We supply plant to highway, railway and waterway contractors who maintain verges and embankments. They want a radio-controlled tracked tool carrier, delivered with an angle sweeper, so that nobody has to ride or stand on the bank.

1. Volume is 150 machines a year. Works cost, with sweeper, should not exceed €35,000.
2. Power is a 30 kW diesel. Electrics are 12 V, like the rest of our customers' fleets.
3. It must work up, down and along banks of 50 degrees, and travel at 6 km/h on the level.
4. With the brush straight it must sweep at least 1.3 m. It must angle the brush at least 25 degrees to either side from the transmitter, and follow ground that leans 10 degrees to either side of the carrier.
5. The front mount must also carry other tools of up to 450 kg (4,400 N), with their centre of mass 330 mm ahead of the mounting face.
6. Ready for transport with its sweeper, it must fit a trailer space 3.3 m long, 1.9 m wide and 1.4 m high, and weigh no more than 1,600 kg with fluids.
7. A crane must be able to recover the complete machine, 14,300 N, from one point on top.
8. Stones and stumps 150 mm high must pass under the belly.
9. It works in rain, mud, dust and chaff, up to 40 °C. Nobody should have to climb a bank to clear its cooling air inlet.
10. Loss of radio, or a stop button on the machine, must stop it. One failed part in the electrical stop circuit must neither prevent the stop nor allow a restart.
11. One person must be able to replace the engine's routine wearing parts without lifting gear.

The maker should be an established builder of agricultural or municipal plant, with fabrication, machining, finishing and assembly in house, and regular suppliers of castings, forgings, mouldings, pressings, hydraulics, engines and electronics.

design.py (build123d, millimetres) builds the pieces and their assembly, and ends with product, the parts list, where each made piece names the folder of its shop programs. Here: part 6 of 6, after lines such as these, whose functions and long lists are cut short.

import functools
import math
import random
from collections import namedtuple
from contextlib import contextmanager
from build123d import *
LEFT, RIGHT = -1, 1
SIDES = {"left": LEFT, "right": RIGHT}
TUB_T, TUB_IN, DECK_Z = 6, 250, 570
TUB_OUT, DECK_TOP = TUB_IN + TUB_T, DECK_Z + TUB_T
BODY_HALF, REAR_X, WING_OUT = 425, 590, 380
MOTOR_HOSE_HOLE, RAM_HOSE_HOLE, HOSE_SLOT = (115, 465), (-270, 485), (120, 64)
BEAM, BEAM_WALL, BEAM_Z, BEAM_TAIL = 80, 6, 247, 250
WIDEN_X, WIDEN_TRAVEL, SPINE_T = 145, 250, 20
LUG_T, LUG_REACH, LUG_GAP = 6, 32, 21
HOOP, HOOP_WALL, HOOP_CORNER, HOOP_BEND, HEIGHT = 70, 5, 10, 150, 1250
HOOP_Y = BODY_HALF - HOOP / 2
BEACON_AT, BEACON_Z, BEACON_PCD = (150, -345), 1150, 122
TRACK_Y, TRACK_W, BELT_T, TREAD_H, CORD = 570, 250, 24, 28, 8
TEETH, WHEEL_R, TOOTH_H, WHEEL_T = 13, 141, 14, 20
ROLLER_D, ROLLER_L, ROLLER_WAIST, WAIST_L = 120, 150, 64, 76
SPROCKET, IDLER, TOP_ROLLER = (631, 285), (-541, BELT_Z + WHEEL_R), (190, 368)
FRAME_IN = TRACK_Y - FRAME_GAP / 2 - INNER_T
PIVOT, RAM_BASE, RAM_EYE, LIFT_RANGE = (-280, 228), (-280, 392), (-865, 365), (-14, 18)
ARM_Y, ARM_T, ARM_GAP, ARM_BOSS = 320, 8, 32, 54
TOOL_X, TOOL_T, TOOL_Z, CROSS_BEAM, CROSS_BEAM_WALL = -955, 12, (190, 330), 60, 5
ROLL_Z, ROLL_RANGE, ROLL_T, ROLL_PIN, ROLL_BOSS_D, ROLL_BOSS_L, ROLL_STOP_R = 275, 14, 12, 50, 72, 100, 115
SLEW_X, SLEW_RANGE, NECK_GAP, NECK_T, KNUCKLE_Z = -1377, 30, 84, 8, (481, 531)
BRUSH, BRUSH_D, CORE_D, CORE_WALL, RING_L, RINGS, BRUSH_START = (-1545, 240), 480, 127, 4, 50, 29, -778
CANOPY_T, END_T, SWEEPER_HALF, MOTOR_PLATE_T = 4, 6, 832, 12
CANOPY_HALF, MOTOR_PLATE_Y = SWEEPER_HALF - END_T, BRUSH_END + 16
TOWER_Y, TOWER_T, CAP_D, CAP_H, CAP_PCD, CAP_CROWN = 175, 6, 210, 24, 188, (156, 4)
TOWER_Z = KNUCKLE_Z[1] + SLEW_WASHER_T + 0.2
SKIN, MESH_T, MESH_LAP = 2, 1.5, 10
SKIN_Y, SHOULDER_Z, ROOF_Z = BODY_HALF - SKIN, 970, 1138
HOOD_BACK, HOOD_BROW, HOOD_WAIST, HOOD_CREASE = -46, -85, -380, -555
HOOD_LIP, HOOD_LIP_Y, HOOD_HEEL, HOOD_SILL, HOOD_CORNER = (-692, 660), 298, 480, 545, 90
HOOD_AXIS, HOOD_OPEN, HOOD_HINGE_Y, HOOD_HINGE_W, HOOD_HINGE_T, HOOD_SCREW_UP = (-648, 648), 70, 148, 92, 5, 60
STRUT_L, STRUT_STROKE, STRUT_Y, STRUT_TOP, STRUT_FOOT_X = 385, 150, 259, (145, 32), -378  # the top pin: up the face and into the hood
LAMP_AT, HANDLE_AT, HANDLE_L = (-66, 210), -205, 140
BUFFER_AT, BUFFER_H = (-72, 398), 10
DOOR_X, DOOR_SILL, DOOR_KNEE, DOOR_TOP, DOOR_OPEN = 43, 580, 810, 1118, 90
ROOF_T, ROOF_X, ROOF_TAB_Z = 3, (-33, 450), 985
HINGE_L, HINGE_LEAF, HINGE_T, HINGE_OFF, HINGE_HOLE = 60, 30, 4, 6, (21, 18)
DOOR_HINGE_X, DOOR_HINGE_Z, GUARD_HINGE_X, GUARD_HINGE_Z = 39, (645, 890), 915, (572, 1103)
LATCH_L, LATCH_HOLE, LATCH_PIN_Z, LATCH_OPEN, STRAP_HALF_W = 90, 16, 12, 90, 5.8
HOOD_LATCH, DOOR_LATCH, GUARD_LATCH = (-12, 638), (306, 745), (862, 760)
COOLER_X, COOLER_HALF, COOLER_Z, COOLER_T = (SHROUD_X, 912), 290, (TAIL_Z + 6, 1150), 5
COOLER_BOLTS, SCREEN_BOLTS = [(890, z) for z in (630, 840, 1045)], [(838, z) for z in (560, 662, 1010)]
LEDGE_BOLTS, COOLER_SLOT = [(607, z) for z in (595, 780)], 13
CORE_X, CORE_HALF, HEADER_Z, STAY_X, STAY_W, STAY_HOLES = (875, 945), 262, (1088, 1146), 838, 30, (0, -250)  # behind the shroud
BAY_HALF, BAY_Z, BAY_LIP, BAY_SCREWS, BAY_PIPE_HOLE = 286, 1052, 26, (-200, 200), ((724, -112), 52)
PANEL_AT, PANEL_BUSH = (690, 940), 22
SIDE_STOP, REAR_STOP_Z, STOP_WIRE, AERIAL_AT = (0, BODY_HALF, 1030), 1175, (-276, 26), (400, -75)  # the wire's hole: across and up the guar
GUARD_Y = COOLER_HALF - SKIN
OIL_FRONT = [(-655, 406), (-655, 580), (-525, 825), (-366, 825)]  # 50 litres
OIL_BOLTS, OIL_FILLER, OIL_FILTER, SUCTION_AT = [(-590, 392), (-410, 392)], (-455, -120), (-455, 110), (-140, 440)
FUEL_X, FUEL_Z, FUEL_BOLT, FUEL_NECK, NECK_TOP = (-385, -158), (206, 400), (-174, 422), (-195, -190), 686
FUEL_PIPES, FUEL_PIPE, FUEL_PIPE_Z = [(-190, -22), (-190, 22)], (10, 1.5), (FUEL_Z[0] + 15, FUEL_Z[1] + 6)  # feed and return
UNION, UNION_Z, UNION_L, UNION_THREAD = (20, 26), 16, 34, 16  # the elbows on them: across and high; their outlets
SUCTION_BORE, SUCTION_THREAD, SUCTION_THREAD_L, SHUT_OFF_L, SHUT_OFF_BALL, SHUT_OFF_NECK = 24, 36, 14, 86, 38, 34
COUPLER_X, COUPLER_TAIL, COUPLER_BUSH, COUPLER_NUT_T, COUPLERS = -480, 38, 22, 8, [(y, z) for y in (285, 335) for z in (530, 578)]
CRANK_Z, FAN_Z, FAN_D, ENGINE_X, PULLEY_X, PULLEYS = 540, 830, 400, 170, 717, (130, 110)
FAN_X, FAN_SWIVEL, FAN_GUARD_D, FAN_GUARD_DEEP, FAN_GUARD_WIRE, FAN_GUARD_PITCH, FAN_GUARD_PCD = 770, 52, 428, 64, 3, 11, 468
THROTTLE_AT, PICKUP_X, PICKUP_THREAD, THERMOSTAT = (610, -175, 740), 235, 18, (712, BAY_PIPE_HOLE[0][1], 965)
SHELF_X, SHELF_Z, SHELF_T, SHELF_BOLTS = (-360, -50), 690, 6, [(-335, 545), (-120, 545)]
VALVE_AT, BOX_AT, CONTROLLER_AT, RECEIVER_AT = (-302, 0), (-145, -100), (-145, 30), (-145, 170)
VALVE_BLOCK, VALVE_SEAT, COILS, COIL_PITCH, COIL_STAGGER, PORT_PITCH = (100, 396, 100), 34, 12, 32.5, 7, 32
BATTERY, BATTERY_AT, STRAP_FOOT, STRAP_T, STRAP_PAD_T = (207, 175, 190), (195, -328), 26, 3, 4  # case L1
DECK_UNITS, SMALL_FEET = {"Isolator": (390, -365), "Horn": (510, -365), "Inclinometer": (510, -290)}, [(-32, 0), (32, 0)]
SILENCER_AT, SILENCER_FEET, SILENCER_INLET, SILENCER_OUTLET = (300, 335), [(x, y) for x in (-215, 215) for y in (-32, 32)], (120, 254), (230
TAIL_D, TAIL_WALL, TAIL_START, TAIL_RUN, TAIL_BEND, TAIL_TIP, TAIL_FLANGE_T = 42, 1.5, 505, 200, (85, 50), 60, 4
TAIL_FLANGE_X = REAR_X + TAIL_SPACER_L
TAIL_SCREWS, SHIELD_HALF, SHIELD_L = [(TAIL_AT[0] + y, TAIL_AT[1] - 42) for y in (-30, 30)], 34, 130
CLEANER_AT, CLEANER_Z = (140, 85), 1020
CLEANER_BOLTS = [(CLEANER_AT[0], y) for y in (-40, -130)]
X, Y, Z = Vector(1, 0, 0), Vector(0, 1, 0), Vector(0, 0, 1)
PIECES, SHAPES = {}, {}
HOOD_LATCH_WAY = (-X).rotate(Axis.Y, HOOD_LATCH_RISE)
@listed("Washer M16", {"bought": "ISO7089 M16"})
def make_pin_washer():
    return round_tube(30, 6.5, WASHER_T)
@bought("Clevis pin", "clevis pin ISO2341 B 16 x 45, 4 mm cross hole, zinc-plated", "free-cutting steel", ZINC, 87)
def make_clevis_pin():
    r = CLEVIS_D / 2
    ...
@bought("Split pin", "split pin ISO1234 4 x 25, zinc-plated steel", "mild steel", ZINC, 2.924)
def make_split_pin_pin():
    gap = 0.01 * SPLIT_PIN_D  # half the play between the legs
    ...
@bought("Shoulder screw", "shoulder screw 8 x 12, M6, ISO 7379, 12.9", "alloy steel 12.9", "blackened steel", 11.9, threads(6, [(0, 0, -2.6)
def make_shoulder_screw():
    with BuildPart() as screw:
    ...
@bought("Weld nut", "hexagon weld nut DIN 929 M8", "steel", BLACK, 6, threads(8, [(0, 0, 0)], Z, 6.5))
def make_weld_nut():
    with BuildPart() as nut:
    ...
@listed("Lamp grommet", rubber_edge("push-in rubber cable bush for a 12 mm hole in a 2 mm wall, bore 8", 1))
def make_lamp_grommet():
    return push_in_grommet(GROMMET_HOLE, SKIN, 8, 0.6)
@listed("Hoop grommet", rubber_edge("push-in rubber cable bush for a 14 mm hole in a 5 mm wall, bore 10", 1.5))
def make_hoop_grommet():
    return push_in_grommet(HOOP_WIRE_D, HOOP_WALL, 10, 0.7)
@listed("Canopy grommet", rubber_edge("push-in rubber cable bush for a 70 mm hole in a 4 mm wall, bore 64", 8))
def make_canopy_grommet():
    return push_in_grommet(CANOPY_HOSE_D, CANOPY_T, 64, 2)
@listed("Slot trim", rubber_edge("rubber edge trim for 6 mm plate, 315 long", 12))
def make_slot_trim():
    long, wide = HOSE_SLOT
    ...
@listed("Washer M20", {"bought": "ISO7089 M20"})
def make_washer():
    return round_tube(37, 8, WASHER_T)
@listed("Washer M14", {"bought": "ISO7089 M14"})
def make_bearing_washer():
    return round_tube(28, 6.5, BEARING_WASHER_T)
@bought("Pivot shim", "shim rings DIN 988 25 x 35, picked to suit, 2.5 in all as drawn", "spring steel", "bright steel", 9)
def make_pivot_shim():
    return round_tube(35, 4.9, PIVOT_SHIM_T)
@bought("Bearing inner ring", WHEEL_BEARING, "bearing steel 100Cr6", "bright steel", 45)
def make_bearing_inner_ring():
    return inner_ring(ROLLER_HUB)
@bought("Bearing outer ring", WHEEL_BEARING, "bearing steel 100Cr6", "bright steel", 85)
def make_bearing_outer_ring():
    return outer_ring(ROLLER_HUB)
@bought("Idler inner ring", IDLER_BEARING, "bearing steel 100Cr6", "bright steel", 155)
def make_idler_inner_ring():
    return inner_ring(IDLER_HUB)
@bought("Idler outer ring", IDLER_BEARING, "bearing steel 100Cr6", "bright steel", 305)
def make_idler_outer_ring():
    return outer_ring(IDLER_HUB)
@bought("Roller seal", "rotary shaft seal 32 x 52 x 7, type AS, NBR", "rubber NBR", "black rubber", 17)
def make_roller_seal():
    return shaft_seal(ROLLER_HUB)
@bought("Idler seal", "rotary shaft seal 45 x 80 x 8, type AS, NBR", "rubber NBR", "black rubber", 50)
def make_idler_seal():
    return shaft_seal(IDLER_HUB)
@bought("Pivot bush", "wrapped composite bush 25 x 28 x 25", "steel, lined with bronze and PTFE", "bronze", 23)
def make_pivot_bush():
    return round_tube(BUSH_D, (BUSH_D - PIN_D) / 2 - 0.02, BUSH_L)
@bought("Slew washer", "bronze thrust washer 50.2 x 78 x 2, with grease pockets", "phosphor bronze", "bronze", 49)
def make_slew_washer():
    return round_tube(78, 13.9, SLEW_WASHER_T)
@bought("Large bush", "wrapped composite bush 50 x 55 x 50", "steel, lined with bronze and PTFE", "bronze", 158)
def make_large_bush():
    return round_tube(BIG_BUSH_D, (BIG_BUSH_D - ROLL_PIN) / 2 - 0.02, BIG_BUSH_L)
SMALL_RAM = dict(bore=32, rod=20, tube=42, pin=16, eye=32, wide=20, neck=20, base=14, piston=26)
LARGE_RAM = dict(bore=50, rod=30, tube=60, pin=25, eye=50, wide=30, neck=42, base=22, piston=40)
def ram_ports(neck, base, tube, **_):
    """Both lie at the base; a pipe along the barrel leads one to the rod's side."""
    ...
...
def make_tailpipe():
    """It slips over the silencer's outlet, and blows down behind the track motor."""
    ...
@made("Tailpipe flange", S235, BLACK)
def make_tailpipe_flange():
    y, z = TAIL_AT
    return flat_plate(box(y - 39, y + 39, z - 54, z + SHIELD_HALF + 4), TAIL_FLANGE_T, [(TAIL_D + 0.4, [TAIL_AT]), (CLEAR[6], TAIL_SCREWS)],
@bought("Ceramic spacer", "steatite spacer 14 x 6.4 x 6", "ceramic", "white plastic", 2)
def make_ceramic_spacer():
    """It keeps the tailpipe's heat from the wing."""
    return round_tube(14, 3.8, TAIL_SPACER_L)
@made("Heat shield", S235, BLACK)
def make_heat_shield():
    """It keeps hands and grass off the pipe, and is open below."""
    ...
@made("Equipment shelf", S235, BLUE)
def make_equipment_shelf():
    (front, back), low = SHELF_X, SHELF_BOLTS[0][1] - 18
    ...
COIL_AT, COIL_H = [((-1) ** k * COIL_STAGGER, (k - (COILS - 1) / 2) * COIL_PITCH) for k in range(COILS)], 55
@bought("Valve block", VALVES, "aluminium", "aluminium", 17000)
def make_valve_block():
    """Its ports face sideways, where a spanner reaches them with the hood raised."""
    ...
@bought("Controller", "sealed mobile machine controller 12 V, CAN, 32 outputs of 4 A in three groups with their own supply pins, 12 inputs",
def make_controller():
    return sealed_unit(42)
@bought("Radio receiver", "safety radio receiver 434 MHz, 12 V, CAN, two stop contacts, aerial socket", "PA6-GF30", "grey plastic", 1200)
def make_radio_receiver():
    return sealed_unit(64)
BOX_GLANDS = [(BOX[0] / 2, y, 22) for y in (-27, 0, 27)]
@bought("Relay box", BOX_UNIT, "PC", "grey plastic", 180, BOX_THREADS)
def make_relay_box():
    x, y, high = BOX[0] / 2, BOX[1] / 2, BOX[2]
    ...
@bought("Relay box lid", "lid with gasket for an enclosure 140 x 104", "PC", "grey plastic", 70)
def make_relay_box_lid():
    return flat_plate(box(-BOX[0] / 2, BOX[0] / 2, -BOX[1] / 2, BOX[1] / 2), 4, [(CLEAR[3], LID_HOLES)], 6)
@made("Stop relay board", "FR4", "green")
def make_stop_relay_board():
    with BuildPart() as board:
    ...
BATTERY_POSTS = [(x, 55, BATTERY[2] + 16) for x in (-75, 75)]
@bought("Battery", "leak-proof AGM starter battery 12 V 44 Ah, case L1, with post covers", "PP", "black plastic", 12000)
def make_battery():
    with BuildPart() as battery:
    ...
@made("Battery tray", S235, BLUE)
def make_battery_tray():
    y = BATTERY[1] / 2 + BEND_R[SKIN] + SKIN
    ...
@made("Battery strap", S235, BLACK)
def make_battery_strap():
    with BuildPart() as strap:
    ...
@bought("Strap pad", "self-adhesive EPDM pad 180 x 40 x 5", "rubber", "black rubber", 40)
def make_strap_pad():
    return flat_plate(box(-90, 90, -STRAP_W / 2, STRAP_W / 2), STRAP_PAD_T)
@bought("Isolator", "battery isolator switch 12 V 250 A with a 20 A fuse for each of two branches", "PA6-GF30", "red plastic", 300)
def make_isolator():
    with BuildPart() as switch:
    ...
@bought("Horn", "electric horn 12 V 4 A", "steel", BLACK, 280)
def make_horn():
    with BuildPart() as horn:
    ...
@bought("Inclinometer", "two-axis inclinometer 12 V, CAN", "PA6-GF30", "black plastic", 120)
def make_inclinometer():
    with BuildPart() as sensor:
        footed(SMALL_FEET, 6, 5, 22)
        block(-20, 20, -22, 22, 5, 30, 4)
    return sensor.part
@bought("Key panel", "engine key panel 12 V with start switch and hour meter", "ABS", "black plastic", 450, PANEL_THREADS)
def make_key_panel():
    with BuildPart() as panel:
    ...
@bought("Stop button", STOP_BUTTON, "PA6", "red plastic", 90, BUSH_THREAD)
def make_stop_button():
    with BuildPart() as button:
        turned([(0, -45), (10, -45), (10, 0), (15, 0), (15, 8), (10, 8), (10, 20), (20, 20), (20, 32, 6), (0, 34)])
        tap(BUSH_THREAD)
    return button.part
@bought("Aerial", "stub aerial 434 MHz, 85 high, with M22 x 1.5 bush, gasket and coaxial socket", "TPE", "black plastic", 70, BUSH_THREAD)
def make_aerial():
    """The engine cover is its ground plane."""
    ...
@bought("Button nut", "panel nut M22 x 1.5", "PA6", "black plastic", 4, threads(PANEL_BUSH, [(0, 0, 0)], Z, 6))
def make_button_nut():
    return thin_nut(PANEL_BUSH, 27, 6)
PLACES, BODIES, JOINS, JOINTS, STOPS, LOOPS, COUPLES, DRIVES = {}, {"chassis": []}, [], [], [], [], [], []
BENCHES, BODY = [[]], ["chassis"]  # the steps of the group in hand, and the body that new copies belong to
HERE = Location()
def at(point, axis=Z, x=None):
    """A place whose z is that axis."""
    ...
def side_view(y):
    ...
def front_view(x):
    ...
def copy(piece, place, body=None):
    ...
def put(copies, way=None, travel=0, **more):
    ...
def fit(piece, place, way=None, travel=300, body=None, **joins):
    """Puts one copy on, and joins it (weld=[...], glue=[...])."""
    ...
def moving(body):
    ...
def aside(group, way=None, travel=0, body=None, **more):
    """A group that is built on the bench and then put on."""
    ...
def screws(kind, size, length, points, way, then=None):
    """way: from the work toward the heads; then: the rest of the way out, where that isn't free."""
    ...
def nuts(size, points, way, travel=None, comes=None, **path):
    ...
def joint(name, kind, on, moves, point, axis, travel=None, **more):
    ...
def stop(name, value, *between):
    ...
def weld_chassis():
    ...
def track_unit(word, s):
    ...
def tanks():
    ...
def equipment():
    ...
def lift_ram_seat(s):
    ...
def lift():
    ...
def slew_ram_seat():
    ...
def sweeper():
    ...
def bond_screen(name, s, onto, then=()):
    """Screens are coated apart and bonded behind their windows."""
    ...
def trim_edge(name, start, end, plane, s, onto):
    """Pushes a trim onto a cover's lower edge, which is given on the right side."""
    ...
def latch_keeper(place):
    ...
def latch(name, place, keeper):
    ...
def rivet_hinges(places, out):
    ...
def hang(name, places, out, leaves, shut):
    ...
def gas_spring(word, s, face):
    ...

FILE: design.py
def covers():
    with aside("engine cover", -X, 1300):
        fit("Engine cover", HERE)
        cleaner = fit("Air cleaner", HERE, -Z, 60)
        screws("ISO7380", 8, 16, [(x, y, ROOF_UNDER + ROOF_T) for x, y in CLEANER_BOLTS], Z)
    for s in SIDES.values():
        screws("ISO4017", 5, 8, [(x, s * (BODY_HALF - HOOP - ROOF_T), z) for x, z in ROOF_BOLTS], Y * -s)
    screws("ISO7380", 6, 10, POST_SCREWS, Z)
    fit("Stop button", at(SIDE_STOP, Y), Y, 60)
    fit("Aerial", Pos(*AERIAL_AT, ROOF_UNDER + ROOF_T), Z, 30)
    put([copy("Button nut", at((*AERIAL_AT, ROOF_UNDER), -Z))], path=[[0, 0, -40], [-60, 0, 0], [0, -400, 0]])
    fit("Rain cap", Pos(*CLEANER_AT, ROOF_Z + 6), Z, 40, clamp=[cleaner])
    for word, s in SIDES.items():
        out, face = Y * s, s * (COOLER_HALF + SKIN)
        with aside(f"{word} grille", out, 120):
            fit(f"{word.title()} grille", HERE)
            if s == RIGHT:
                fit("Key panel", at((PANEL_AT[0], face, PANEL_AT[1]), out), out, 30)
                screws("ISO7380", 6, 12, [(PANEL_AT[0] + x, COOLER_HALF, PANEL_AT[1] + z) for x, z in PANEL_FEET], -out)
        screws("ISO4017", 5, 8, [(x, face, z) for x, z in SCREEN_BOLTS + LEDGE_BOLTS], out)
        screws("ISO7380", 8, 12, [BAY_NUTS[s == RIGHT] + BAY_SLOPE.z_dir * SKIN], BAY_SLOPE.z_dir)
        if s == RIGHT:
            put([copy("Ceramic spacer", at((REAR_X, y, z), X)) for y, z in TAIL_SCREWS], X, 30)
            with aside("tailpipe", X, 120):
                flange = fit("Tailpipe flange", front_view(TAIL_FLANGE_X + TAIL_FLANGE_T / 2))
                fit("Tailpipe", HERE, X, 120, weld=[flange])
                fit("Heat shield", HERE, Z, 80, weld=[flange])
            screws("ISO4017", 6, 16, [(TAIL_FLANGE_X + TAIL_FLANGE_T, y, z) for y, z in TAIL_SCREWS], X)
        name, catch = f"{word} door", at((REAR_X, s * DOOR_LATCH[0], DOOR_LATCH[1]), X, out)
        hinges = [at((DOOR_HINGE_X, s * (BODY_HALF + HINGE_OFF), z), Z * -s) for z in DOOR_HINGE_Z]
        with aside(name, out, 250, name):
            door = fit(name.capitalize(), HERE)
            bond_screen("Door screen", s, door)
            bond_screen("Door top screen", s, door)
            trim_edge("Door trim", (DOOR_X, SKIN_Y, DOOR_SILL), (REAR_X, SKIN_Y, DOOR_SILL), FLANK, s, door)
            keeper, leaves = latch_keeper(catch), rivet_hinges(hinges, out)
        hang(name, hinges, out, leaves, (door, "Door wing-1" if s == LEFT else "Exhaust wing-1"))
        latch(f"{name} latch", catch, keeper)

    catch = at((GUARD_LATCH[0], COOLER_HALF, GUARD_LATCH[1]), Y)
    hinges = [at((GUARD_HINGE_X, -COOLER_HALF - HINGE_OFF, z)) for z in GUARD_HINGE_Z]
    with aside("rear guard", X, 200, "rear guard"):
        shell = fit("Guard shell", HERE)
        walls = {s: fit(piece, side_view(s * (GUARD_Y + SKIN / 2)), Y * s, 40, weld=[shell]) for piece, s in (("Guard hinge side", LEFT), ("Guard latch side", RIGHT))}
        for s, wall in walls.items():
            bond_screen("Guard side screen", s, wall)
        for name in ("Guard brow screen", "Guard back screen"):
            bond_screen(name, RIGHT, shell, [[0, 0, -60], [-300, 0, 0]])
        bond_screen("Guard chin screen", RIGHT, shell)
        fit("Stop button", at(REAR_STOP, X), X, 60)
        put([copy("Button nut", at(REAR_STOP - X * SKIN, -X))], path=[[-60, 0, 0], [0, 0, -150], [-250, 0, 0]])
        fit("Lamp grommet", at(STOP_GROMMET, GUARD_FACETS[0].z_dir), GUARD_FACETS[0].z_dir, 10, snap=[shell])
        keeper, leaves = latch_keeper(catch), rivet_hinges(hinges, -Y)
    hang("rear guard", hinges, -Y, leaves, (walls[RIGHT], "Cooler frame-1"))
    latch("rear guard latch", catch, keeper)

    buffers = put([copy("Hood buffer", Pos(BUFFER_AT[0], s * BUFFER_AT[1], DECK_TOP)) for s in SIDES.values()], Z, 20)
    catches = {word: at((HOOD_LATCH[0], s * BODY_HALF, HOOD_LATCH[1]), Y * s, HOOD_LATCH_WAY) for word, s in SIDES.items()}
    with moving("hood"):
        for s in SIDES.values():
            seat = Pos(0, s * HOOD_HINGE_Y, 0) * HINGE_SEAT.location
            with aside(f"hood hinge {1 + (s == RIGHT)}", FACE.z_dir, 90):
                hinge = fit("Hood hinge", seat)
                for x, y in HINGE_NUTS:
                    fit("Weld nut", seat * Pos(x, y, HOOD_HINGE_T), -FACE.z_dir, 60, weld=[hinge])
            screws("ISO4017", 12, 110, [(HOOD_AXIS[0], s * (HOOD_HINGE_Y + HOOD_HINGE_W / 2), HOOD_AXIS[1])], Y * s)
            nuts(12, [(HOOD_AXIS[0], s * (HOOD_HINGE_Y - HOOD_HINGE_W / 2), HOOD_AXIS[1])], Y * -s)
        with aside("hood", Z, 700):
            face = fit("Hood face", HERE)
            panels = {s: fit(f"{word.title()} hood side", HERE, Y * s, 50, weld=[face]) for word, s in SIDES.items()}
            crown = fit("Hood crown", HERE, Z, 50, weld=[face, *panels.values()])
            rests = [fit("Hood rest", at((BUFFER_AT[0], s * SKIN_Y, DECK_TOP + BUFFER_H + CANOPY_T / 2), Z, X * s), Y * -s, 50, weld=[panel]) for s, panel in panels.items()]
            bond_screen("Face screen", RIGHT, face)
            keepers = {}
            for word, s in SIDES.items():
                for name, onto in (("Upper crown screen", crown), ("Lower crown screen", crown), ("Cheek screen", face), ("Side screen", panels[s]), ("Shoulder screen", panels[s])):
                    bond_screen(name, s, onto)
                trim_edge("Side trim", HEEL, (HOOD_BACK, SKIN_Y, HOOD_SILL), FLANK, s, panels[s])
                trim_edge("Cheek trim", HEEL, LIP, CHEEK, s, face)
                keepers[word] = latch_keeper(catches[word])
                fit("Lamp grommet", Pos(LAMP_AT[0], s * LAMP_WIRE_Y, ROOF_Z + SKIN), Z, 10, snap=[crown])
                put([copy(piece, Pos(LAMP_AT[0], s * LAMP_AT[1], ROOF_Z + SKIN)) for piece in ("Lamp housing", "Lamp lens")], Z, 30)
                nuts(8, [(LAMP_AT[0], s * LAMP_AT[1], ROOF_Z)], -Z)
            struts = {word: gas_spring(word, s, face) for word, s in SIDES.items()}
            fit("Hood handle", at(HANDLE_SEAT + CROWN.z_dir * SKIN, CROWN.z_dir, UP_CROWN), CROWN.z_dir, 30)
            screws("ISO7380", 6, 12, HANDLE_SCREWS, -CROWN.z_dir)
        screws("ISO7380", 8, 16, [p + FACE.z_dir * SKIN for p in HOOD_SCREWS], FACE.z_dir)
    for s in SIDES.values():  # these go in from below, or with the hood raised
        put([copy("Shoulder screw", at((strut_foot()[0], s * STRUT_Y, strut_foot()[1]), Y * s))], path=[[0, s * 25, 0], [0, 0, -130], [-400, 0, 0]])
    for word in SIDES:
        latch(f"{word} hood latch", catches[word], keepers[word])
    # Shut, the latches hold the hood down with 36 N m and its weight with 57, against 27 from the gas springs; 55 degrees nose down, where its weight gives nothing, 7 are left.
    joint("hood", "hinge", "chassis", "hood", (HOOD_AXIS[0], 0, HOOD_AXIS[1]), -Y, (0, HOOD_OPEN), after={f"{word} hood latch": LATCH_OPEN for word in SIDES}, holds_by="hand")  # the gas springs ease the lift, and past 54 degrees its weight keeps it open
    stop("hood", 0, rests[0], buffers[0])
    stop("hood", HOOD_OPEN, *struts["left"])


def build():
    weld_chassis()
    for word, s in SIDES.items():
        track_unit(word, s)
    tanks()
    equipment()
    lift()
    covers()
    sweeper()

def placed(piece):
    return [place * SHAPES[piece]() for place in PLACES[piece]]


# ---------------------------------------------------------------- hoses and wiring
# Each hose has crimped screw fittings, each lead a keyed plug and all its cores, and both are clipped every 300 mm; these are not drawn

RUBBER, LIVE, LAGGING = "black rubber", "red plastic", "grey plastic"
LOOP_HOSE, SERVICE_HOSE, SPIRAL_WRAP, WIRE = 22, 12, 54, 6


def lead(diameter, *way, finish=RUBBER, bends_as=None):
    """Straight runs with round corners. A name among the corners is the body that carries those after it. bends_as: the diameter of the wrap that it lies in."""
    body, corners = "chassis", []
    for item in way:
        if isinstance(item, str):
            body = item
        else:
            corners.append((body, Vector(item)))
    legs = [b - a for (_, a), (_, b) in zip(corners, corners[1:])]
    wanted = [0, *(3.2 * (bends_as or diameter) * math.tan(math.radians(a.get_angle(b)) / 2) + 0.5 for a, b in zip(legs, legs[1:])), 0]
    room = [min(1, (leg.length - 2) / (wanted[k] + wanted[k + 1] or 1)) for k, leg in enumerate(legs)]
    runs = [run * min(room[max(k - 1, 0):k + 1]) for k, run in enumerate(wanted)]
    through = []
    for k, leg in enumerate(legs):
        along = leg.normalized()
        for (body, point), run in ((corners[k], runs[k]), (corners[k + 1], -runs[k + 1])):
            through.append([body, [round(v, 2) for v in point + along * run], [round(v, 4) for v in along]])
    return {"d": diameter, "finish": finish, "through": through}


def valve_port(side, column, row, out_to):
    """From an end of the valve block straight out."""
    x, z = VALVE_AT[0] + PORT_PITCH * column, SHELF_Z + VALVE_BLOCK[2] / 2 + PORT_PITCH * row
    return (x, side * VALVE_BLOCK[1] / 2, z), (x, side * out_to, z)


def behind_shelf(side, column, row, lane, x):
    """From a port back along the shelf's edge."""
    way = valve_port(side, column, row, lane)
    return *way, (x, *way[1][1:])


def track_hoses(word, s):
    """Drive loop, brake, case drain, tensioner and widening ram of one side, and its lift ram."""
    frame, pump, (hole_x, hole_z), port_y = f"{word} frame", PUMP_UNITS[s == LEFT], MOTOR_HOSE_HOLE, s * (FRAME_IN + MOTOR_PORTS[0][2])
    for k, (down, along, _) in enumerate(MOTOR_PORTS):
        x, port_x, y = hole_x - 5 + 34 * k, SPROCKET[0] + along, s * (372 - 34 * k)
        yield lead(LOOP_HOSE, (pump + along, s * 58, 490), (pump + along, s * 105, 490), (x, s * 195, hole_z), (x, y, hole_z), (330, y, 320), frame, (port_x, port_y, 560 + 70 * k), (port_x, port_y, SPROCKET[1] - down))
    yield lead(SERVICE_HOSE, *behind_shelf(s, 1, 1, 239, 0), (0, s * 205, hole_z + 42), (85, s * 190, hole_z + 24), (85, s * 405, hole_z + 20), (330, s * 405, 360), (420, s * 305, 430), frame, (SPROCKET[0], s * (FRAME_IN - 143), 450), (SPROCKET[0], s * (FRAME_IN - 143), SPROCKET[1] + 62))
    yield lead(SERVICE_HOSE, (PUMP_UNITS[0] + 49, s * 58, 540), (PUMP_UNITS[0] + 49, s * 110, 540), (92, s * 185, hole_z - 19), (92, s * 300, hole_z - 19), (60, s * 440, 400), (330, s * 440, 332), (440, s * 290, 332), frame, (500, s * (FRAME_IN - 143), 390), (SPROCKET[0] - 44, s * (FRAME_IN - 143), SPROCKET[1] + 44))
    x, z = TENSION_HOSE_HOLE
    yield lead(SERVICE_HOSE, *behind_shelf(s, 0, 1, 254, 16), (-8, s * 205, hole_z - 18), (72, s * 205, hole_z - 5), (72, s * 300, hole_z - 5), (200, s * 330, 325), (100, s * 420, 320), frame, (x, s * 400, z + 30), (x, s * (FRAME_IN - 12), z), (x, s * TRACK_Y, z), (x, s * TRACK_Y, TENSIONER_PORT[2]))
    for k, (along, _, up) in enumerate(ram_ports(**SMALL_RAM)):
        y = s * (SPINE_T / 2 + LUG_REACH + along)
        yield lead(SERVICE_HOSE, *behind_shelf(s, 1, k - 1, 239, 14 * k - 30), (14 * k - 40, s * 228, 385 + 16 * k), (WIDEN_X, y, 385 + 16 * k), (WIDEN_X, y, BEAM_Z + up))
    ram = lift_ram_seat(s)
    for k, (along, _, up) in enumerate(ram_ports(**LARGE_RAM)):
        yield lead(SERVICE_HOSE, *valve_port(s, -1, k - 1, 302 + 15 * k), (VALVE_AT[0] - PORT_PITCH - 20 * k, s * (304 + 12 * k), 570), f"{word} lift barrel", *((ram * Pos(along, 0, up + rise)).position for rise in (40, 0)))


def tool_hoses():
    """From pump and valve block to the couplers, and on in one spiral wrap to the brush motor and the slew ram.
    The wrap is held only in the hose eye. Its loop behind the tower leaves each hose 1210 or more of free length, where full slew, roll and drop together ask 1140 at most."""
    eye = Vector(HOSE_EYE)
    wrap = [*(Vector(p) for p in ((-715, 335, 546), (-775, 335, 500), (-885, 270, 455), (-1050, 15, 480), (-1215, 50, 465), (-1205, 255, 435))), eye - Y * 75, eye + Y * 10]

    def bundle(aside, up):
        way = [p + Z * up + Z.cross(after - before).normalized() * aside for before, p, after in zip([wrap[0], *wrap], wrap, [*wrap[1:], wrap[-1]])]
        return [way[0], "lift frame", *way[1:3], "neck", way[3], "sweeper", *way[4:]]

    yield lead(SPIRAL_WRAP, *bundle(0, 0))
    ram, (hole_x, hole_z), (hole_y, high) = slew_ram_seat(), RAM_HOSE_HOLE, CANOPY_HOSE_HOLE
    for k, (y, z) in enumerate(COUPLERS):
        back, front, way = (COUPLER_X - 5 + COUPLER_TAIL, y, z), (COUPLER_X - 85, y, z), 2 * (k // 2) - 1
        lie = bundle(0, way * LOOP_HOSE / 2) if k % 2 == 0 else bundle(way * -19, 0)
        start = [front, (front[0] - 50, y, z), *lie[:-1], lie[-1] + Y * 45]
        if k % 2 == 0:
            x, port_z = PUMP_UNITS[2] + way * 22, BRUSH[1] - way * BRUSH_PORTS[0][1]
            yield lead(LOOP_HOSE, (x, 58, 520), (x, 110, 520), (hole_x - 2 + way * 16, y + 5, hole_z - 12), (-400, y, z), back)
            port = Vector(BRUSH[0] + BRUSH_PORTS[0][0], MOTOR_PLATE_Y + MOTOR_PLATE_T - BRUSH_PORTS[0][2], port_z)
            yield lead(LOOP_HOSE, *start, (-1130 + way * 13, 600, eye.Z + way * 13), (-1130 + way * 13, hole_y, high + way * 13), (-1340, hole_y, high + way * 13), port + X * 70, port, bends_as=SPIRAL_WRAP)
        else:
            along, _, up = ram_ports(**SMALL_RAM)[k // 2]
            yield lead(SERVICE_HOSE, *valve_port(RIGHT, 0, k // 2 - 1, y), (VALVE_AT[0], y, z), back)
            yield lead(SERVICE_HOSE, *start, (-1150, 555 + 15 * way, 385), "slew barrel", *((ram * Pos(along, 0, up + out)).position for out in (110 + 15 * way, 0)), bends_as=SPIRAL_WRAP)
    cap = Vector(SLEW_X + CAP_D / 2 - 10, 45, TOWER_Z + TOWER_T + CAP_H / 2)  # the cap's lanyard; it hangs in a bight ahead of the headstock, which pays out for slew and roll
    yield lead(8, "sweeper", cap + X * 4, cap + Vector(60, 20, -4), "lift frame", (-1100, 170, 455), (-1045, 235, 285), (-990, 250, 385), (-890, 255, 372), (RAM_EYE[0] + 95, ARM_Y - 30, 300), (RAM_EYE[0] + 125, ARM_Y - ARM_GAP / 2, 288))


def engine_hoses():
    (front, back), gear_pump, (hole_x, hole_z) = BLOCK_X, PUMP_UNITS[-1] - 100, RAM_HOSE_HOLE
    water_in, oil_out, water_out, oil_in = COOLER_PORTS
    filter_in = (OIL_FILTER[0] + 62, OIL_FILTER[1], OIL_FRONT[-1][1] + FILTER_FLANGE_T + 28)
    yield lead(30, SHUT_OFF_AT + X * SHUT_OFF_L, (PUMP_UNITS[2] + 40, *SUCTION_AT), (PUMP_UNITS[2] + 40, -58, 495))  # suction
    yield lead(SERVICE_HOSE, *valve_port(LEFT, 0, -1, 275), (VALVE_AT[0], -275, hole_z + 15), (gear_pump + 4, -42, hole_z + 15))  # from the gear pump
    yield lead(SERVICE_HOSE, *valve_port(LEFT, 0, 0, 290), (hole_x + 20, -290, hole_z + 10), (hole_x + 20, -58, hole_z + 50))  # from the charge pump
    high = filter_in[2] + 6
    yield lead(SERVICE_HOSE, *valve_port(RIGHT, -1, 1, 240), (VALVE_AT[0] - PORT_PITCH, 240, high), (OIL_FILTER[0], 240, high), (OIL_FILTER[0], OIL_FILTER[1] + 42, high))  # the block's tank line
    yield lead(28, (PUMP_UNITS[0], 58, 560), (PUMP_UNITS[0], 218, 548), (600, 218, 548), (670, *oil_in[1:]), oil_in)  # case drain, through the cooler to the filter
    yield lead(28, oil_out, (700, *oil_out[1:]), (520, 205, 1108), (60, 205, 1108), (-150, 110, filter_in[2] + 10), filter_in)
    yield lead(32, THERMOSTAT, (THERMOSTAT[0], *water_in[1:]), water_in, finish="aluminium")
    top = HEADER_Z[1] + 12.5
    yield lead(WIRE, (FILLER_X - 20, 0, top), (FILLER_X - 70, 0, top), (770, water_in[1] - 30, top - 10), (735, water_in[1] - 22, 1100), (722, water_in[1] - 15, 1075))  # bleed
    yield lead(38, water_out, (back - 50, *water_out[1:]), (back - 50, -128, water_out[2]))
    yield lead(50, (CLEANER_AT[0], 170, CLEANER_Z), (CLEANER_AT[0], 275, CLEANER_Z), (CLEANER_AT[0], 275, 915), (190, 168, 930), (front + 30, 168, 930))  # air
    yield lead(44, (front + 97, 168, 990), (front + 97, 168, 1058), (front + 97, -125, 1058), (front + 97, -125, 910))
    x, y, z = SILENCER_AT[0] + SILENCER_INLET[0], SILENCER_AT[1], DECK_TOP + SILENCER_INLET[1]
    yield lead(52, (front + 235, 168, 930), (562, 168, 920), (562, y, z), (x, y, z), finish=LAGGING)  # the down pipe, in a glass-fibre sleeve
    for k, (x, y) in enumerate(FUEL_PIPES):  # diesel, feed and return
        pump_x = 480 + 30 * k
        yield lead(10, (x + UNION_L, y, FUEL_Z[1] + UNION_Z), (-100, y, FUEL_Z[1] + UNION_Z), (-40, y, 312), (330 + 20 * k, y, 312), (pump_x, -215, 312), (pump_x, -215, 740), (pump_x, -175, 740))


def wiring():
    (box_x, box_y), top = BOX_AT, SHELF_Z + 60
    gland = lambda k: [(box_x + x, box_y + BOX_GLANDS[k][1], SHELF_Z + z) for x, z in ((46, BOX_GLANDS[k][2] - 2), (62, BOX_GLANDS[k][2]), (135, BOX_GLANDS[k][2]))]
    pin = lambda socket, n, rise: [(CONTROLLER_AT[0] + 26 + 8 * (n % 4), CONTROLLER_AT[1] + socket * 28 - 12 + 8 * (n // 4), top + z) for z in (0, rise)]
    radio = lambda socket, x, rise: [(RECEIVER_AT[0] + 38 + x, RECEIVER_AT[1] + socket * 28, top + 22 + z) for z in (0, rise)]
    (minus, plus), (ix, iy), (front, back) = ([Vector(*BATTERY_AT, DECK_TOP + SKIN) + Vector(p) + Z * rise for rise in (0, 55)] for p in BATTERY_POSTS), DECK_UNITS["Isolator"], BLOCK_X
    yield lead(12, *plus, (ix - 60, iy, 800), (ix - 60, iy, 615), (ix - 22, iy, 615), finish=LIVE)
    yield lead(12, *minus, (180, -60, 800), (front, -60, 800))
    yield lead(12, (ix, iy + 22, 615), (ix, -232, 615), (330, -228, 765), (225, -110, 760), (225, 158, 745), (front + 40, 158, 745), (front + 40, 158, 662), finish=LIVE)  # starter
    yield lead(9, (back - 125, 140, 745), (front + 160, 158, 745), (front + 160, 158, 662), finish=LIVE)  # alternator
    for y, finish, end in ((-3.2, LIVE, [(310, -222, 740), (ix - 12, -240, 598), (ix - 12, iy + 18, 598)]), (3.2, RUBBER, [(200, -75, 770), (front, -75, 770)])):
        yield lead(WIRE, *(Vector(p) + Y * y for p in gland(0)), *end, finish=finish)
    for n, finish, end in ((14, LIVE, [(300, -215, 822), (ix + 8, -222, 700), (ix + 12, -240, 598), (ix + 12, iy + 18, 598)]), (2, RUBBER, [(150, -40, 822), (front, -40, 822)])):  # logic rail
        yield lead(WIRE, *pin(RIGHT, n, 98), *end, finish=finish)
    yield lead(11, *gland(1), (box_x + 150, box_y + 20, 830), *pin(LEFT, 3, 90)[::-1])  # travel and work rails, their return, and start
    yield lead(8, *gland(2), (-15, 142, 760), (-15, 142, 830), *radio(LEFT, 8, 58)[::-1])  # both stop loops
    yield lead(WIRE, *radio(LEFT, -10, 45), *pin(RIGHT, 12, 67)[::-1])  # CAN, and the receiver's supply
    yield lead(5, *radio(RIGHT, -12, 260), (20, 20, 1112), (AERIAL_AT[0] - 70, 10, 1100), (*AERIAL_AT, 1098), (*AERIAL_AT, ROOF_Z - 14))  # coaxial
    ((_, beacon_y, beacon_z), _), ((_, inner, low), _), _ = HOOP_WIRE_HOLES
    yield lead(7, *radio(RIGHT, 0, 88), (0, -inner - 60, low), (0, HOOP_Y, low), (0, HOOP_Y, SIDE_STOP[2] - 10))  # both loops go on through one stop button, and then the other
    out = GUARD_FACETS[0].z_dir
    yield lead(7, *radio(RIGHT, 12, 130), (10, -205, 1000), (100, -235, 1108), (470, -180, 1112), (660, -190, BAY_Z + 8), (COOLER_X[0] - 12, -190, BAY_Z + 8), (COOLER_X[0] - 12, -225, 1170), (868, STOP_GROMMET.Y, 1196), "rear guard", STOP_GROMMET + out * 36, STOP_GROMMET - out * 35, (1030, 0, REAR_STOP_Z), REAR_STOP - X * 45)
    x, high = PANEL_AT
    yield lead(7, *pin(RIGHT, 15, 100), (40, 228, 800), (540, 228, 775), (x, 225, 820), (x, 225, high), (x, COOLER_HALF + SKIN, high))
    for n, (x, s) in enumerate((x, s) for x in PUMP_UNITS for s in SIDES.values()):
        lane, z = s * (140 + 7 * (n // 2)), CRANK_Z + 82
        yield lead(WIRE, *pin(s, 4 + n // 2, 28), (-34, s * 20 + 30 + 7 * (n // 2), top + 28), (-34, lane, 680), (-34, lane, z + 15), (x, lane, z), (x, s * 88, z))
    for (across, along), (socket, n) in zip(COIL_AT, [*((LEFT, n) for n in (8, 9, 10, 11, 12)), *((RIGHT, n) for n in (3, 7, 8, 9, 10, 11, 11))]):  # the leads of both brake valves leave the socket together
        x, high = VALVE_AT[0] + across + 34, SHELF_Z + VALVE_BLOCK[2] + 32
        yield lead(WIRE, *pin(socket, n, 72), (x + 45, along, high), (x, along, high))
    throttle, pickup = Vector(THROTTLE_AT) + Vector(0, -42, 34), PICKUP_AT + PICKUP_WAY * 24
    yield lead(WIRE, *pin(LEFT, 14, 118), (200, -215, 866), throttle + Z * 92, throttle)
    yield lead(WIRE, *pin(LEFT, 15, 82), (130, -150, 790), pickup + PICKUP_WAY * 35, pickup)
    yield lead(9, *pin(LEFT, 7, 110), (200, -200, 850), (560, -205, 850), (560, -140, 850), (560, -140, 800))  # fuel solenoid, start and glow relays, oil pressure, coolant
    yield lead(WIRE, *pin(RIGHT, 0, 185), (*OIL_FILTER, 915), (*OIL_FILTER, OIL_FRONT[-1][1] + FILTER_FLANGE_T + 52))  # oil temperature
    behind = CORE_X[0] - 9
    yield lead(WIRE, *pin(RIGHT, 1, 140), (200, -225, 890), (600, -225, 890), (740, STAY_HOLES[1], FAN_Z), (behind, STAY_HOLES[1], FAN_Z), (behind, 0, FAN_Z), (FAN_X + FAN_SWIVEL, 0, FAN_Z))  # the fan's pitch, behind its stay
    for n, (piece, rise) in enumerate((("Horn", 117), ("Inclinometer", 30))):
        yield lead(WIRE, *pin(LEFT, 1 + n, 125), (180, -250 - 8 * n, 870), (*DECK_UNITS[piece], 780), (*DECK_UNITS[piece], DECK_TOP + rise))
    yield lead(WIRE, *pin(LEFT, 0, 110), (0, inner + 60, low), (0, -HOOP_Y, low), (0, -HOOP_Y, 1090), (0, beacon_y, beacon_z), (BEACON_AT[0] - 60, beacon_y, beacon_z), (*BEACON_AT, beacon_z - 8), (*BEACON_AT, BEACON_Z + TUB_T))
    for n, s in enumerate(SIDES.values()):  # along the hood's inside, with a loop at its hinge
        y, x = s * 16, LAMP_AT[0]
        yield lead(WIRE, *pin(s, 13, 150), (-420, y, 845), (-535, y, 838), (-640, y, 635), "hood", (-672, y, 668), (-552, y, 858), (-130, y, 1095), (x, s * LAMP_WIRE_Y, 1100), (x, s * LAMP_WIRE_Y, ROOF_Z + 14), (x - 4, s * (LAMP_WIRE_Y + 8), ROOF_Z + LAMP_Z - 22))


# Oil: two pumps drive the tracks and one the brush, 66 L/min each in closed loops. Their cases and those of the track motors drain through cooler and filter.
#   The gear pump's 13 L/min go to the valve block, which has its own tank line to the filter, and run free through its flow regulator unless a ram moves.
#   The regulator passes what the stick asks, and no more than: slew 4.5 L/min out and 2.7 in (30 deg/s), a widening ram 7.2 and 4.4 (150 mm/s), lift 8.7 up and 13 down (20 deg/s).
#   A knock on the sweeper opens the shock valve of one slew port to tank at 60 bar, and the other port draws from the tank line through its make-up valve.
#   One lift valve feeds both lift rams in parallel (2 x 22.6 kN at 180 bar); each widening ram and the slew ram (60 bar) has a valve of its own.
#   The charge pump's 25 bar hold the brakes off, through two brake valves in series, either of which drains them, and fill the tensioners, through their check valves.
# Supply: 12 V from the 44 Ah battery and the 65 A alternator, through the isolator; the minus is bonded to the engine block. Currents are those at 14.4 V.
#   Starter and glow plugs, 150 A: 25 mm2 from the isolator, switched by the engine's own relays. The alternator charges through the starter's terminal.
#   Logic rail, 14.4 A: two leads of 4 mm2 from one 20 A fuse of the isolator and the engine block to the controller. Key panel, radio receiver and inclinometer (CAN)
#     take 0.9 A; outputs of 4 A feed two lamps (2 A each), beacon (1 A), horn (4 A), the fan's pitch (2 A) and the throttle actuator (2.5 A).
#     Inputs: speed pickup, oil temperature, coolant, oil and lift pressure, and the state of both rails below.
#   The engine starts and stops at idle, and is run up from the transmitter. When it falls 10 % under its set speed, the controller strokes the pumps back.
#   Stop relay board, 15.2 A: two leads of 4 mm2 from the other 20 A fuse and the engine block. Each of its rails feeds one group of the controller's outputs.
#     Travel rail, fused 10 A, 8.1 A: six pump solenoids (1.5 A each, three at a time) and both brake valves (1.8 A each).
#     Work rail, fused 10 A, 7.1 A: ten valve coils (1.8 A each; three at a time: regulator, float and one ram), fuel solenoid (1.2 A), the engine's relays (0.5 A).
#   Stop: two loops, one switched at its plus and one at its minus, each run through a contact of the receiver and of both stop buttons. Each holds two force-guided
#     relays in, one in each rail, so either loop alone centres the pumps, closes the brakes, locks the rams and cuts the fuel. The relays stay out until the
#     controller gives a start pulse, which reaches them only through the break contacts of all four: a welded contact or a bridged loop bars the next start.
def cables():
    return [*(hose for word, s in SIDES.items() for hose in track_hoses(word, s)), *tool_hoses(), *engine_hoses(), *wiring()]


if __name__ == "__main__":
    build()
    assembly = Compound(children=[
        *placed("Tub floor"),  # Tub floor
        *placed("Tub side"),  # Tub side
        *placed("Nose lip"),  # Nose lip
        *placed("Beam sleeve"),  # Beam sleeve
        *placed("Sleeve collar"),  # Sleeve collar
        *placed("Ram spine"),  # Ram spine
        *placed("Ram lug"),  # Ram lug
        *placed("Engine bracket"),  # Engine bracket
        *placed("Cheek web"),  # Cheek web
        *placed("Cheek tube"),  # Cheek tube
        *placed("Lift cheek"),  # Lift cheek
        *placed("Hoop gusset"),  # Hoop gusset
        *placed("Deck gusset"),  # Deck gusset
        *placed("Hoop brace"),  # Hoop brace
        *placed("Left deck"),  # Left deck
        *placed("Door wing"),  # Door wing
        *placed("Grille ledge"),  # Grille ledge
        *placed("Right deck"),  # Right deck
        *placed("Exhaust wing"),  # Exhaust wing
        *placed("Battery tray"),  # Battery tray
        *placed("Hoop"),  # Hoop
        *placed("Hoop doubler"),  # Hoop doubler
        *placed("Hoop boss"),  # Hoop boss
        *placed("Beacon bracket"),  # Beacon bracket
        *placed("Cooler base"),  # Cooler base
        *placed("Cooler frame"),  # Cooler frame
        *placed("Fan stay"),  # Fan stay
        *placed("Cooler top"),  # Cooler top
        *placed("Sleeve liner"),  # Sleeve liner
        *placed("Liner shim"),  # Liner shim
        *placed("Slot trim"),  # Slot trim
        *placed("Hoop grommet"),  # Hoop grommet
        *placed("Widening barrel"),  # Widening barrel
        *placed("Widening rod"),  # Widening rod
        *placed("Clevis pin"),  # Clevis pin
        *placed("Washer M16"),  # Washer M16
        *placed("Split pin"),  # Split pin
        *placed("Inner plate"),  # Inner plate
        *placed("Fork rail"),  # Fork rail
        *placed("Bogie stop"),  # Bogie stop
        *placed("Slide beam"),  # Slide beam
        *placed("Frame deck"),  # Frame deck
        *placed("Frame bulkhead"),  # Frame bulkhead
        *placed("Tensioner stop"),  # Tensioner stop
        *placed("Outer plate"),  # Outer plate
        *placed("Tensioner pad"),  # Tensioner pad
        *placed("Lashing saddle"),  # Lashing saddle
        *placed("Lashing ring"),  # Lashing ring
        *placed("Fork head"),  # Fork head
        *placed("Fork leg"),  # Fork leg
        *placed("Tensioner barrel"),  # Tensioner barrel
        *placed("Tensioner rod"),  # Tensioner rod
        *placed("Lock nut M16"),  # Lock nut M16
        *placed("Idler hub"),  # Idler hub
        *placed("Idler disc"),  # Idler disc
        *placed("Idler outer ring"),  # Idler outer ring
        *placed("Idler inner ring"),  # Idler inner ring
        *placed("Idler seal"),  # Idler seal
        *placed("Idler collar"),  # Idler collar
        *placed("Idler spacer"),  # Idler spacer
        *placed("Idler axle"),  # Idler axle
        *placed("Idler nut"),  # Idler nut
        *placed("Tension cover"),  # Tension cover
        *placed("Bolt M10x40"),  # Bolt M10x40
        *placed("Track roller"),  # Track roller
        *placed("Bearing outer ring"),  # Bearing outer ring
        *placed("Bearing inner ring"),  # Bearing inner ring
        *placed("Roller seal"),  # Roller seal
        *placed("Long collar"),  # Long collar
        *placed("Bearing spacer"),  # Bearing spacer
        *placed("Long axle"),  # Long axle
        *placed("Washer M20"),  # Washer M20
        *placed("Lock nut M20"),  # Lock nut M20
        *placed("Roller carrier"),  # Roller carrier
        *placed("Bogie boss"),  # Bogie boss
        *placed("Pivot bush"),  # Pivot bush
        *placed("Short collar"),  # Short collar
        *placed("Short axle"),  # Short axle
        *placed("Bogie pin"),  # Bogie pin
        *placed("Pin flag"),  # Pin flag
        *placed("Button screw M8x12"),  # Button screw M8x12
        *placed("Frame hatch"),  # Frame hatch
        *placed("Button screw M8x10"),  # Button screw M8x10
        *placed("Track motor case"),  # Track motor case
        *placed("Track motor hub"),  # Track motor hub
        *placed("Cap screw M12x30"),  # Cap screw M12x30
        *placed("Sprocket"),  # Sprocket
        *placed("Bolt M14x40"),  # Bolt M14x40
        *placed("Cover drum"),  # Cover drum
        *placed("Cover disc"),  # Cover disc
        *placed("Cover boss"),  # Cover boss
        *placed("Bolt M10x110"),  # Bolt M10x110
        *placed("Rubber track"),  # Rubber track
        *placed("Fuel tank top"),  # Fuel tank top
        *placed("Fuel tank bottom"),  # Fuel tank bottom
        *placed("Fuel tank end"),  # Fuel tank end
        *placed("Drain boss"),  # Drain boss
        *placed("Drain plug"),  # Drain plug
        *placed("Fuel neck"),  # Fuel neck
        *placed("Filler neck"),  # Filler neck
        *placed("Fuel union"),  # Fuel union
        *placed("Fuel pipe"),  # Fuel pipe
        *placed("Bolt M8x20"),  # Bolt M8x20
        *placed("Packer"),  # Packer
        *placed("Drain cover"),  # Drain cover
        *placed("Countersunk screw M8x16"),  # Countersunk screw M8x16
        *placed("Engine mount"),  # Engine mount
        *placed("Lock nut M10"),  # Lock nut M10
        *placed("Engine"),  # Engine
        *placed("Crankshaft"),  # Crankshaft
        *placed("Fan pulley"),  # Fan pulley
        *placed("Fan belt"),  # Fan belt
        *placed("Belt guard"),  # Belt guard
        *placed("Left belt screen"),  # Left belt screen
        *placed("Right belt screen"),  # Right belt screen
        *placed("Button screw M6x12"),  # Button screw M6x12
        *placed("Speed pickup"),  # Speed pickup
        *placed("Cooling fan"),  # Cooling fan
        *placed("Cap screw M8x20"),  # Cap screw M8x20
        *placed("Pump plate"),  # Pump plate
        *placed("Bolt M10x30"),  # Bolt M10x30
        *placed("Pump stack"),  # Pump stack
        *placed("Pump shaft"),  # Pump shaft
        *placed("Bolt M12x30"),  # Bolt M12x30
        *placed("Throttle actuator"),  # Throttle actuator
        *placed("Cap screw M6x20"),  # Cap screw M6x20
        *placed("Fan guard half"),  # Fan guard half
        *placed("Cap screw M5x8"),  # Cap screw M5x8
        *placed("Bay screen"),  # Bay screen
        *placed("Weld nut"),  # Weld nut
        *placed("Button screw M5x8"),  # Button screw M5x8
        *placed("Cooler"),  # Cooler
        *placed("Oil tank front"),  # Oil tank front
        *placed("Oil baffle"),  # Oil baffle
        *placed("Oil tank back"),  # Oil tank back
        *placed("Oil tank end"),  # Oil tank end
        *placed("Filter flange"),  # Filter flange
        *placed("Suction stub"),  # Suction stub
        *placed("Coupler plate"),  # Coupler plate
        *placed("Strut pad"),  # Strut pad
        *placed("Hinge lug"),  # Hinge lug
        *placed("Nose plate"),  # Nose plate
        *placed("Hose coupler"),  # Hose coupler
        *placed("Coupler nut"),  # Coupler nut
        *placed("Suction valve"),  # Suction valve
        *placed("Suction lever"),  # Suction lever
        *placed("Return filter"),  # Return filter
        *placed("Cap screw M8x16"),  # Cap screw M8x16
        *placed("Tank cap"),  # Tank cap
        *placed("Equipment shelf"),  # Equipment shelf
        *placed("Bolt M6x16"),  # Bolt M6x16
        *placed("Cover post"),  # Cover post
        *placed("Bolt M6x12"),  # Bolt M6x12
        *placed("Valve block"),  # Valve block
        *placed("Cap screw M8x40"),  # Cap screw M8x40
        *placed("Controller"),  # Controller
        *placed("Cap screw M6x12"),  # Cap screw M6x12
        *placed("Radio receiver"),  # Radio receiver
        *placed("Relay box"),  # Relay box
        *placed("Cap screw M6x10"),  # Cap screw M6x10
        *placed("Stop relay board"),  # Stop relay board
        *placed("Pan screw M3x8"),  # Pan screw M3x8
        *placed("Relay box lid"),  # Relay box lid
        *placed("Pan screw M3x12"),  # Pan screw M3x12
        *placed("Battery"),  # Battery
        *placed("Battery strap"),  # Battery strap
        *placed("Strap pad"),  # Strap pad
        *placed("Isolator"),  # Isolator
        *placed("Horn"),  # Horn
        *placed("Inclinometer"),  # Inclinometer
        *placed("Silencer"),  # Silencer
        *placed("Beacon base"),  # Beacon base
        *placed("Beacon lens"),  # Beacon lens
        *placed("Cap screw M5x12"),  # Cap screw M5x12
        *placed("Tool plate"),  # Tool plate
        *placed("Cross beam"),  # Cross beam
        *placed("Lift arm"),  # Lift arm
        *placed("Arm cap"),  # Arm cap
        *placed("Arm boss"),  # Arm boss
        *placed("Pivot shim"),  # Pivot shim
        *placed("Pivot pin"),  # Pivot pin
        *placed("Lift barrel"),  # Lift barrel
        *placed("Lift rod"),  # Lift rod
        *placed("Lift pipe"),  # Lift pipe
        *placed("Ram collar"),  # Ram collar
        *placed("Ram pin"),  # Ram pin
        *placed("Engine cover"),  # Engine cover
        *placed("Air cleaner"),  # Air cleaner
        *placed("Button screw M8x16"),  # Button screw M8x16
        *placed("Bolt M5x8"),  # Bolt M5x8
        *placed("Button screw M6x10"),  # Button screw M6x10
        *placed("Stop button"),  # Stop button
        *placed("Aerial"),  # Aerial
        *placed("Button nut"),  # Button nut
        *placed("Rain cap"),  # Rain cap
        *placed("Left grille"),  # Left grille
        *placed("Left door"),  # Left door
        *placed("Door screen"),  # Door screen
        *placed("Door top screen"),  # Door top screen
        *placed("Door trim"),  # Door trim
        *placed("Latch keeper"),  # Latch keeper
        *placed("Rivet 5x4"),  # Rivet 5x4
        *placed("Hinge fixed leaf"),  # Hinge fixed leaf
        *placed("Hinge moving leaf"),  # Hinge moving leaf
        *placed("Rivet 6x6"),  # Rivet 6x6
        *placed("Button screw M5x10"),  # Button screw M5x10
        *placed("Latch anchor"),  # Latch anchor
        *placed("Latch strap"),  # Latch strap
        *placed("Right grille"),  # Right grille
        *placed("Key panel"),  # Key panel
        *placed("Ceramic spacer"),  # Ceramic spacer
        *placed("Tailpipe flange"),  # Tailpipe flange
        *placed("Tailpipe"),  # Tailpipe
        *placed("Heat shield"),  # Heat shield
        *placed("Right door"),  # Right door
        *placed("Guard shell"),  # Guard shell
        *placed("Guard hinge side"),  # Guard hinge side
        *placed("Guard latch side"),  # Guard latch side
        *placed("Guard side screen"),  # Guard side screen
        *placed("Guard brow screen"),  # Guard brow screen
        *placed("Guard back screen"),  # Guard back screen
        *placed("Guard chin screen"),  # Guard chin screen
        *placed("Lamp grommet"),  # Lamp grommet
        *placed("Hood buffer"),  # Hood buffer
        *placed("Hood hinge"),  # Hood hinge
        *placed("Bolt M12x110"),  # Bolt M12x110
        *placed("Lock nut M12"),  # Lock nut M12
        *placed("Hood face"),  # Hood face
        *placed("Left hood side"),  # Left hood side
        *placed("Right hood side"),  # Right hood side
        *placed("Hood crown"),  # Hood crown
        *placed("Hood rest"),  # Hood rest
        *placed("Face screen"),  # Face screen
        *placed("Upper crown screen"),  # Upper crown screen
        *placed("Lower crown screen"),  # Lower crown screen
        *placed("Cheek screen"),  # Cheek screen
        *placed("Side screen"),  # Side screen
        *placed("Shoulder screen"),  # Shoulder screen
        *placed("Side trim"),  # Side trim
        *placed("Cheek trim"),  # Cheek trim
        *placed("Lamp housing"),  # Lamp housing
        *placed("Lamp lens"),  # Lamp lens
        *placed("Lock nut M8"),  # Lock nut M8
        *placed("Strut lug"),  # Strut lug
        *placed("Strut tube"),  # Strut tube
        *placed("Strut rod"),  # Strut rod
        *placed("Shoulder screw"),  # Shoulder screw
        *placed("Hood handle"),  # Hood handle
        *placed("Headstock"),  # Headstock
        *placed("Roll pad"),  # Roll pad
        *placed("Roll pin"),  # Roll pin
        *placed("Headstock hook"),  # Headstock hook
        *placed("Cap screw M12x20"),  # Cap screw M12x20
        *placed("Bolt M12x40"),  # Bolt M12x40
        *placed("Roll plate"),  # Roll plate
        *placed("Roll boss"),  # Roll boss
        *placed("Neck plate"),  # Neck plate
        *placed("Slew knuckle"),  # Slew knuckle
        *placed("Neck back"),  # Neck back
        *placed("Neck belly"),  # Neck belly
        *placed("Large bush"),  # Large bush
        *placed("Slew washer"),  # Slew washer
        *placed("Type plate"),  # Type plate
        *placed("Thrust washer"),  # Thrust washer
        *placed("Canopy"),  # Canopy
        *placed("Motor plate"),  # Motor plate
        *placed("Bearing end plate"),  # Bearing end plate
        *placed("Motor end plate"),  # Motor end plate
        *placed("Tower floor"),  # Tower floor
        *placed("Tower side"),  # Tower side
        *placed("Slew stop"),  # Slew stop
        *placed("Tower top"),  # Tower top
        *placed("Lifting lug"),  # Lifting lug
        *placed("Canopy lug"),  # Canopy lug
        *placed("Back rib"),  # Back rib
        *placed("Castor bracket"),  # Castor bracket
        *placed("Jack nut"),  # Jack nut
        *placed("Castor gusset"),  # Castor gusset
        *placed("Hose eye"),  # Hose eye
        *placed("Canopy grommet"),  # Canopy grommet
        *placed("Brush core"),  # Brush core
        *placed("Drive bar"),  # Drive bar
        *placed("Drive disc"),  # Drive disc
        *placed("Core plug"),  # Core plug
        *placed("Stub shaft"),  # Stub shaft
        *placed("Brush ring"),  # Brush ring
        *placed("End disc"),  # End disc
        *placed("Bolt M8x16"),  # Bolt M8x16
        *placed("Brush bearing housing"),  # Brush bearing housing
        *placed("Brush bearing outer ring"),  # Brush bearing outer ring
        *placed("Brush bearing inner ring"),  # Brush bearing inner ring
        *placed("Washer M14"),  # Washer M14
        *placed("Lock nut M14"),  # Lock nut M14
        *placed("Brush motor case"),  # Brush motor case
        *placed("Brush motor shaft"),  # Brush motor shaft
        *placed("Drive hub"),  # Drive hub
        *placed("Set screw M8x10"),  # Set screw M8x10
        *placed("Castor head"),  # Castor head
        *placed("Castor fork"),  # Castor fork
        *placed("Castor wheel"),  # Castor wheel
        *placed("Jack lock nut"),  # Jack lock nut
        *placed("Hitch plate"),  # Hitch plate
        *placed("Hitch barrel"),  # Hitch barrel
        *placed("Bolt M8x25"),  # Bolt M8x25
        *placed("King pin"),  # King pin
        *placed("Pivot cap"),  # Pivot cap
        *placed("Button screw M6x30"),  # Button screw M6x30
        *placed("Slew barrel"),  # Slew barrel
        *placed("Slew rod"),  # Slew rod
    ])

    SHOW_RUN, SHOW_SLEW = 800, 25
    product = {
        "name": "Radio-controlled tracked tool carrier with angle sweeper",
        "yearly": 150,
        "pieces": PIECES,
        "bodies": BODIES,
        "joins": JOINS,
        "joints": JOINTS,
        "stops": STOPS,
        "loops": LOOPS,
        "couples": COUPLES,
        "drives": DRIVES,
        "rolls": {"along": [-1, 0, 0], "wheels": [["left wheel", "Castor wheel-1"], ["right wheel", "Castor wheel-2"]]},
        "tools": [{"on": "Tool plate-1", "at": [TOOL_X - 330, 0, ROLL_Z], "payload_kg": 320}],
        "cables": cables(),
        "order": BENCHES[0],
        "show": [
            {"move": {"lift": 12, "engine": 720}, "seconds": 1},
            {"move": {"left widening": WIDEN_TRAVEL, "right widening": WIDEN_TRAVEL, "slew": SHOW_SLEW, "left castor": -SHOW_SLEW, "right castor": -SHOW_SLEW, "engine": 1800}, "seconds": 1.5},
            {"move": {"lift": 0, "brush": 360, "engine": 2520}, "seconds": 1},
            {"move": {"roll": SHOW_RUN, "brush": 1800, "engine": 4320, **{f"{word} track": math.degrees(SHOW_RUN / (WHEEL_R + CORD)) for word in SIDES},
                      **{f"{word} roller {k}": math.degrees(2 * SHOW_RUN / ROLLER_D) for word in SIDES for k in range(1, 6)}}, "seconds": 2.5, "steady": True},
        ],
        "spec": {"grams": 1450000, "size": [None, None, HEIGHT], "volts": 12,  # the carrier's 1280 kg include oil and fuel; the sweeper has 170
                 "loads": [{"on": "Hoop-1", "newtons": 14300, "way": [0, 0, 1], "at": [0, 0, HEIGHT - HOOP]}, {"on": "Tool plate-1", "newtons": 4400, "way": [0, 0, -1]}],
                 "flows": [{"of": "hydraulic oil", "bar": 1, "in": [OIL_BACK[0][0] + 3, *SUCTION_AT], "out": [SHUT_OFF_AT.X + SHUT_OFF_L - 3, *SUCTION_AT], "open": {"suction valve": 0}, "shut": {"suction valve": 90}, "bore": 22}]},  # the suction, through its shut-off
    }
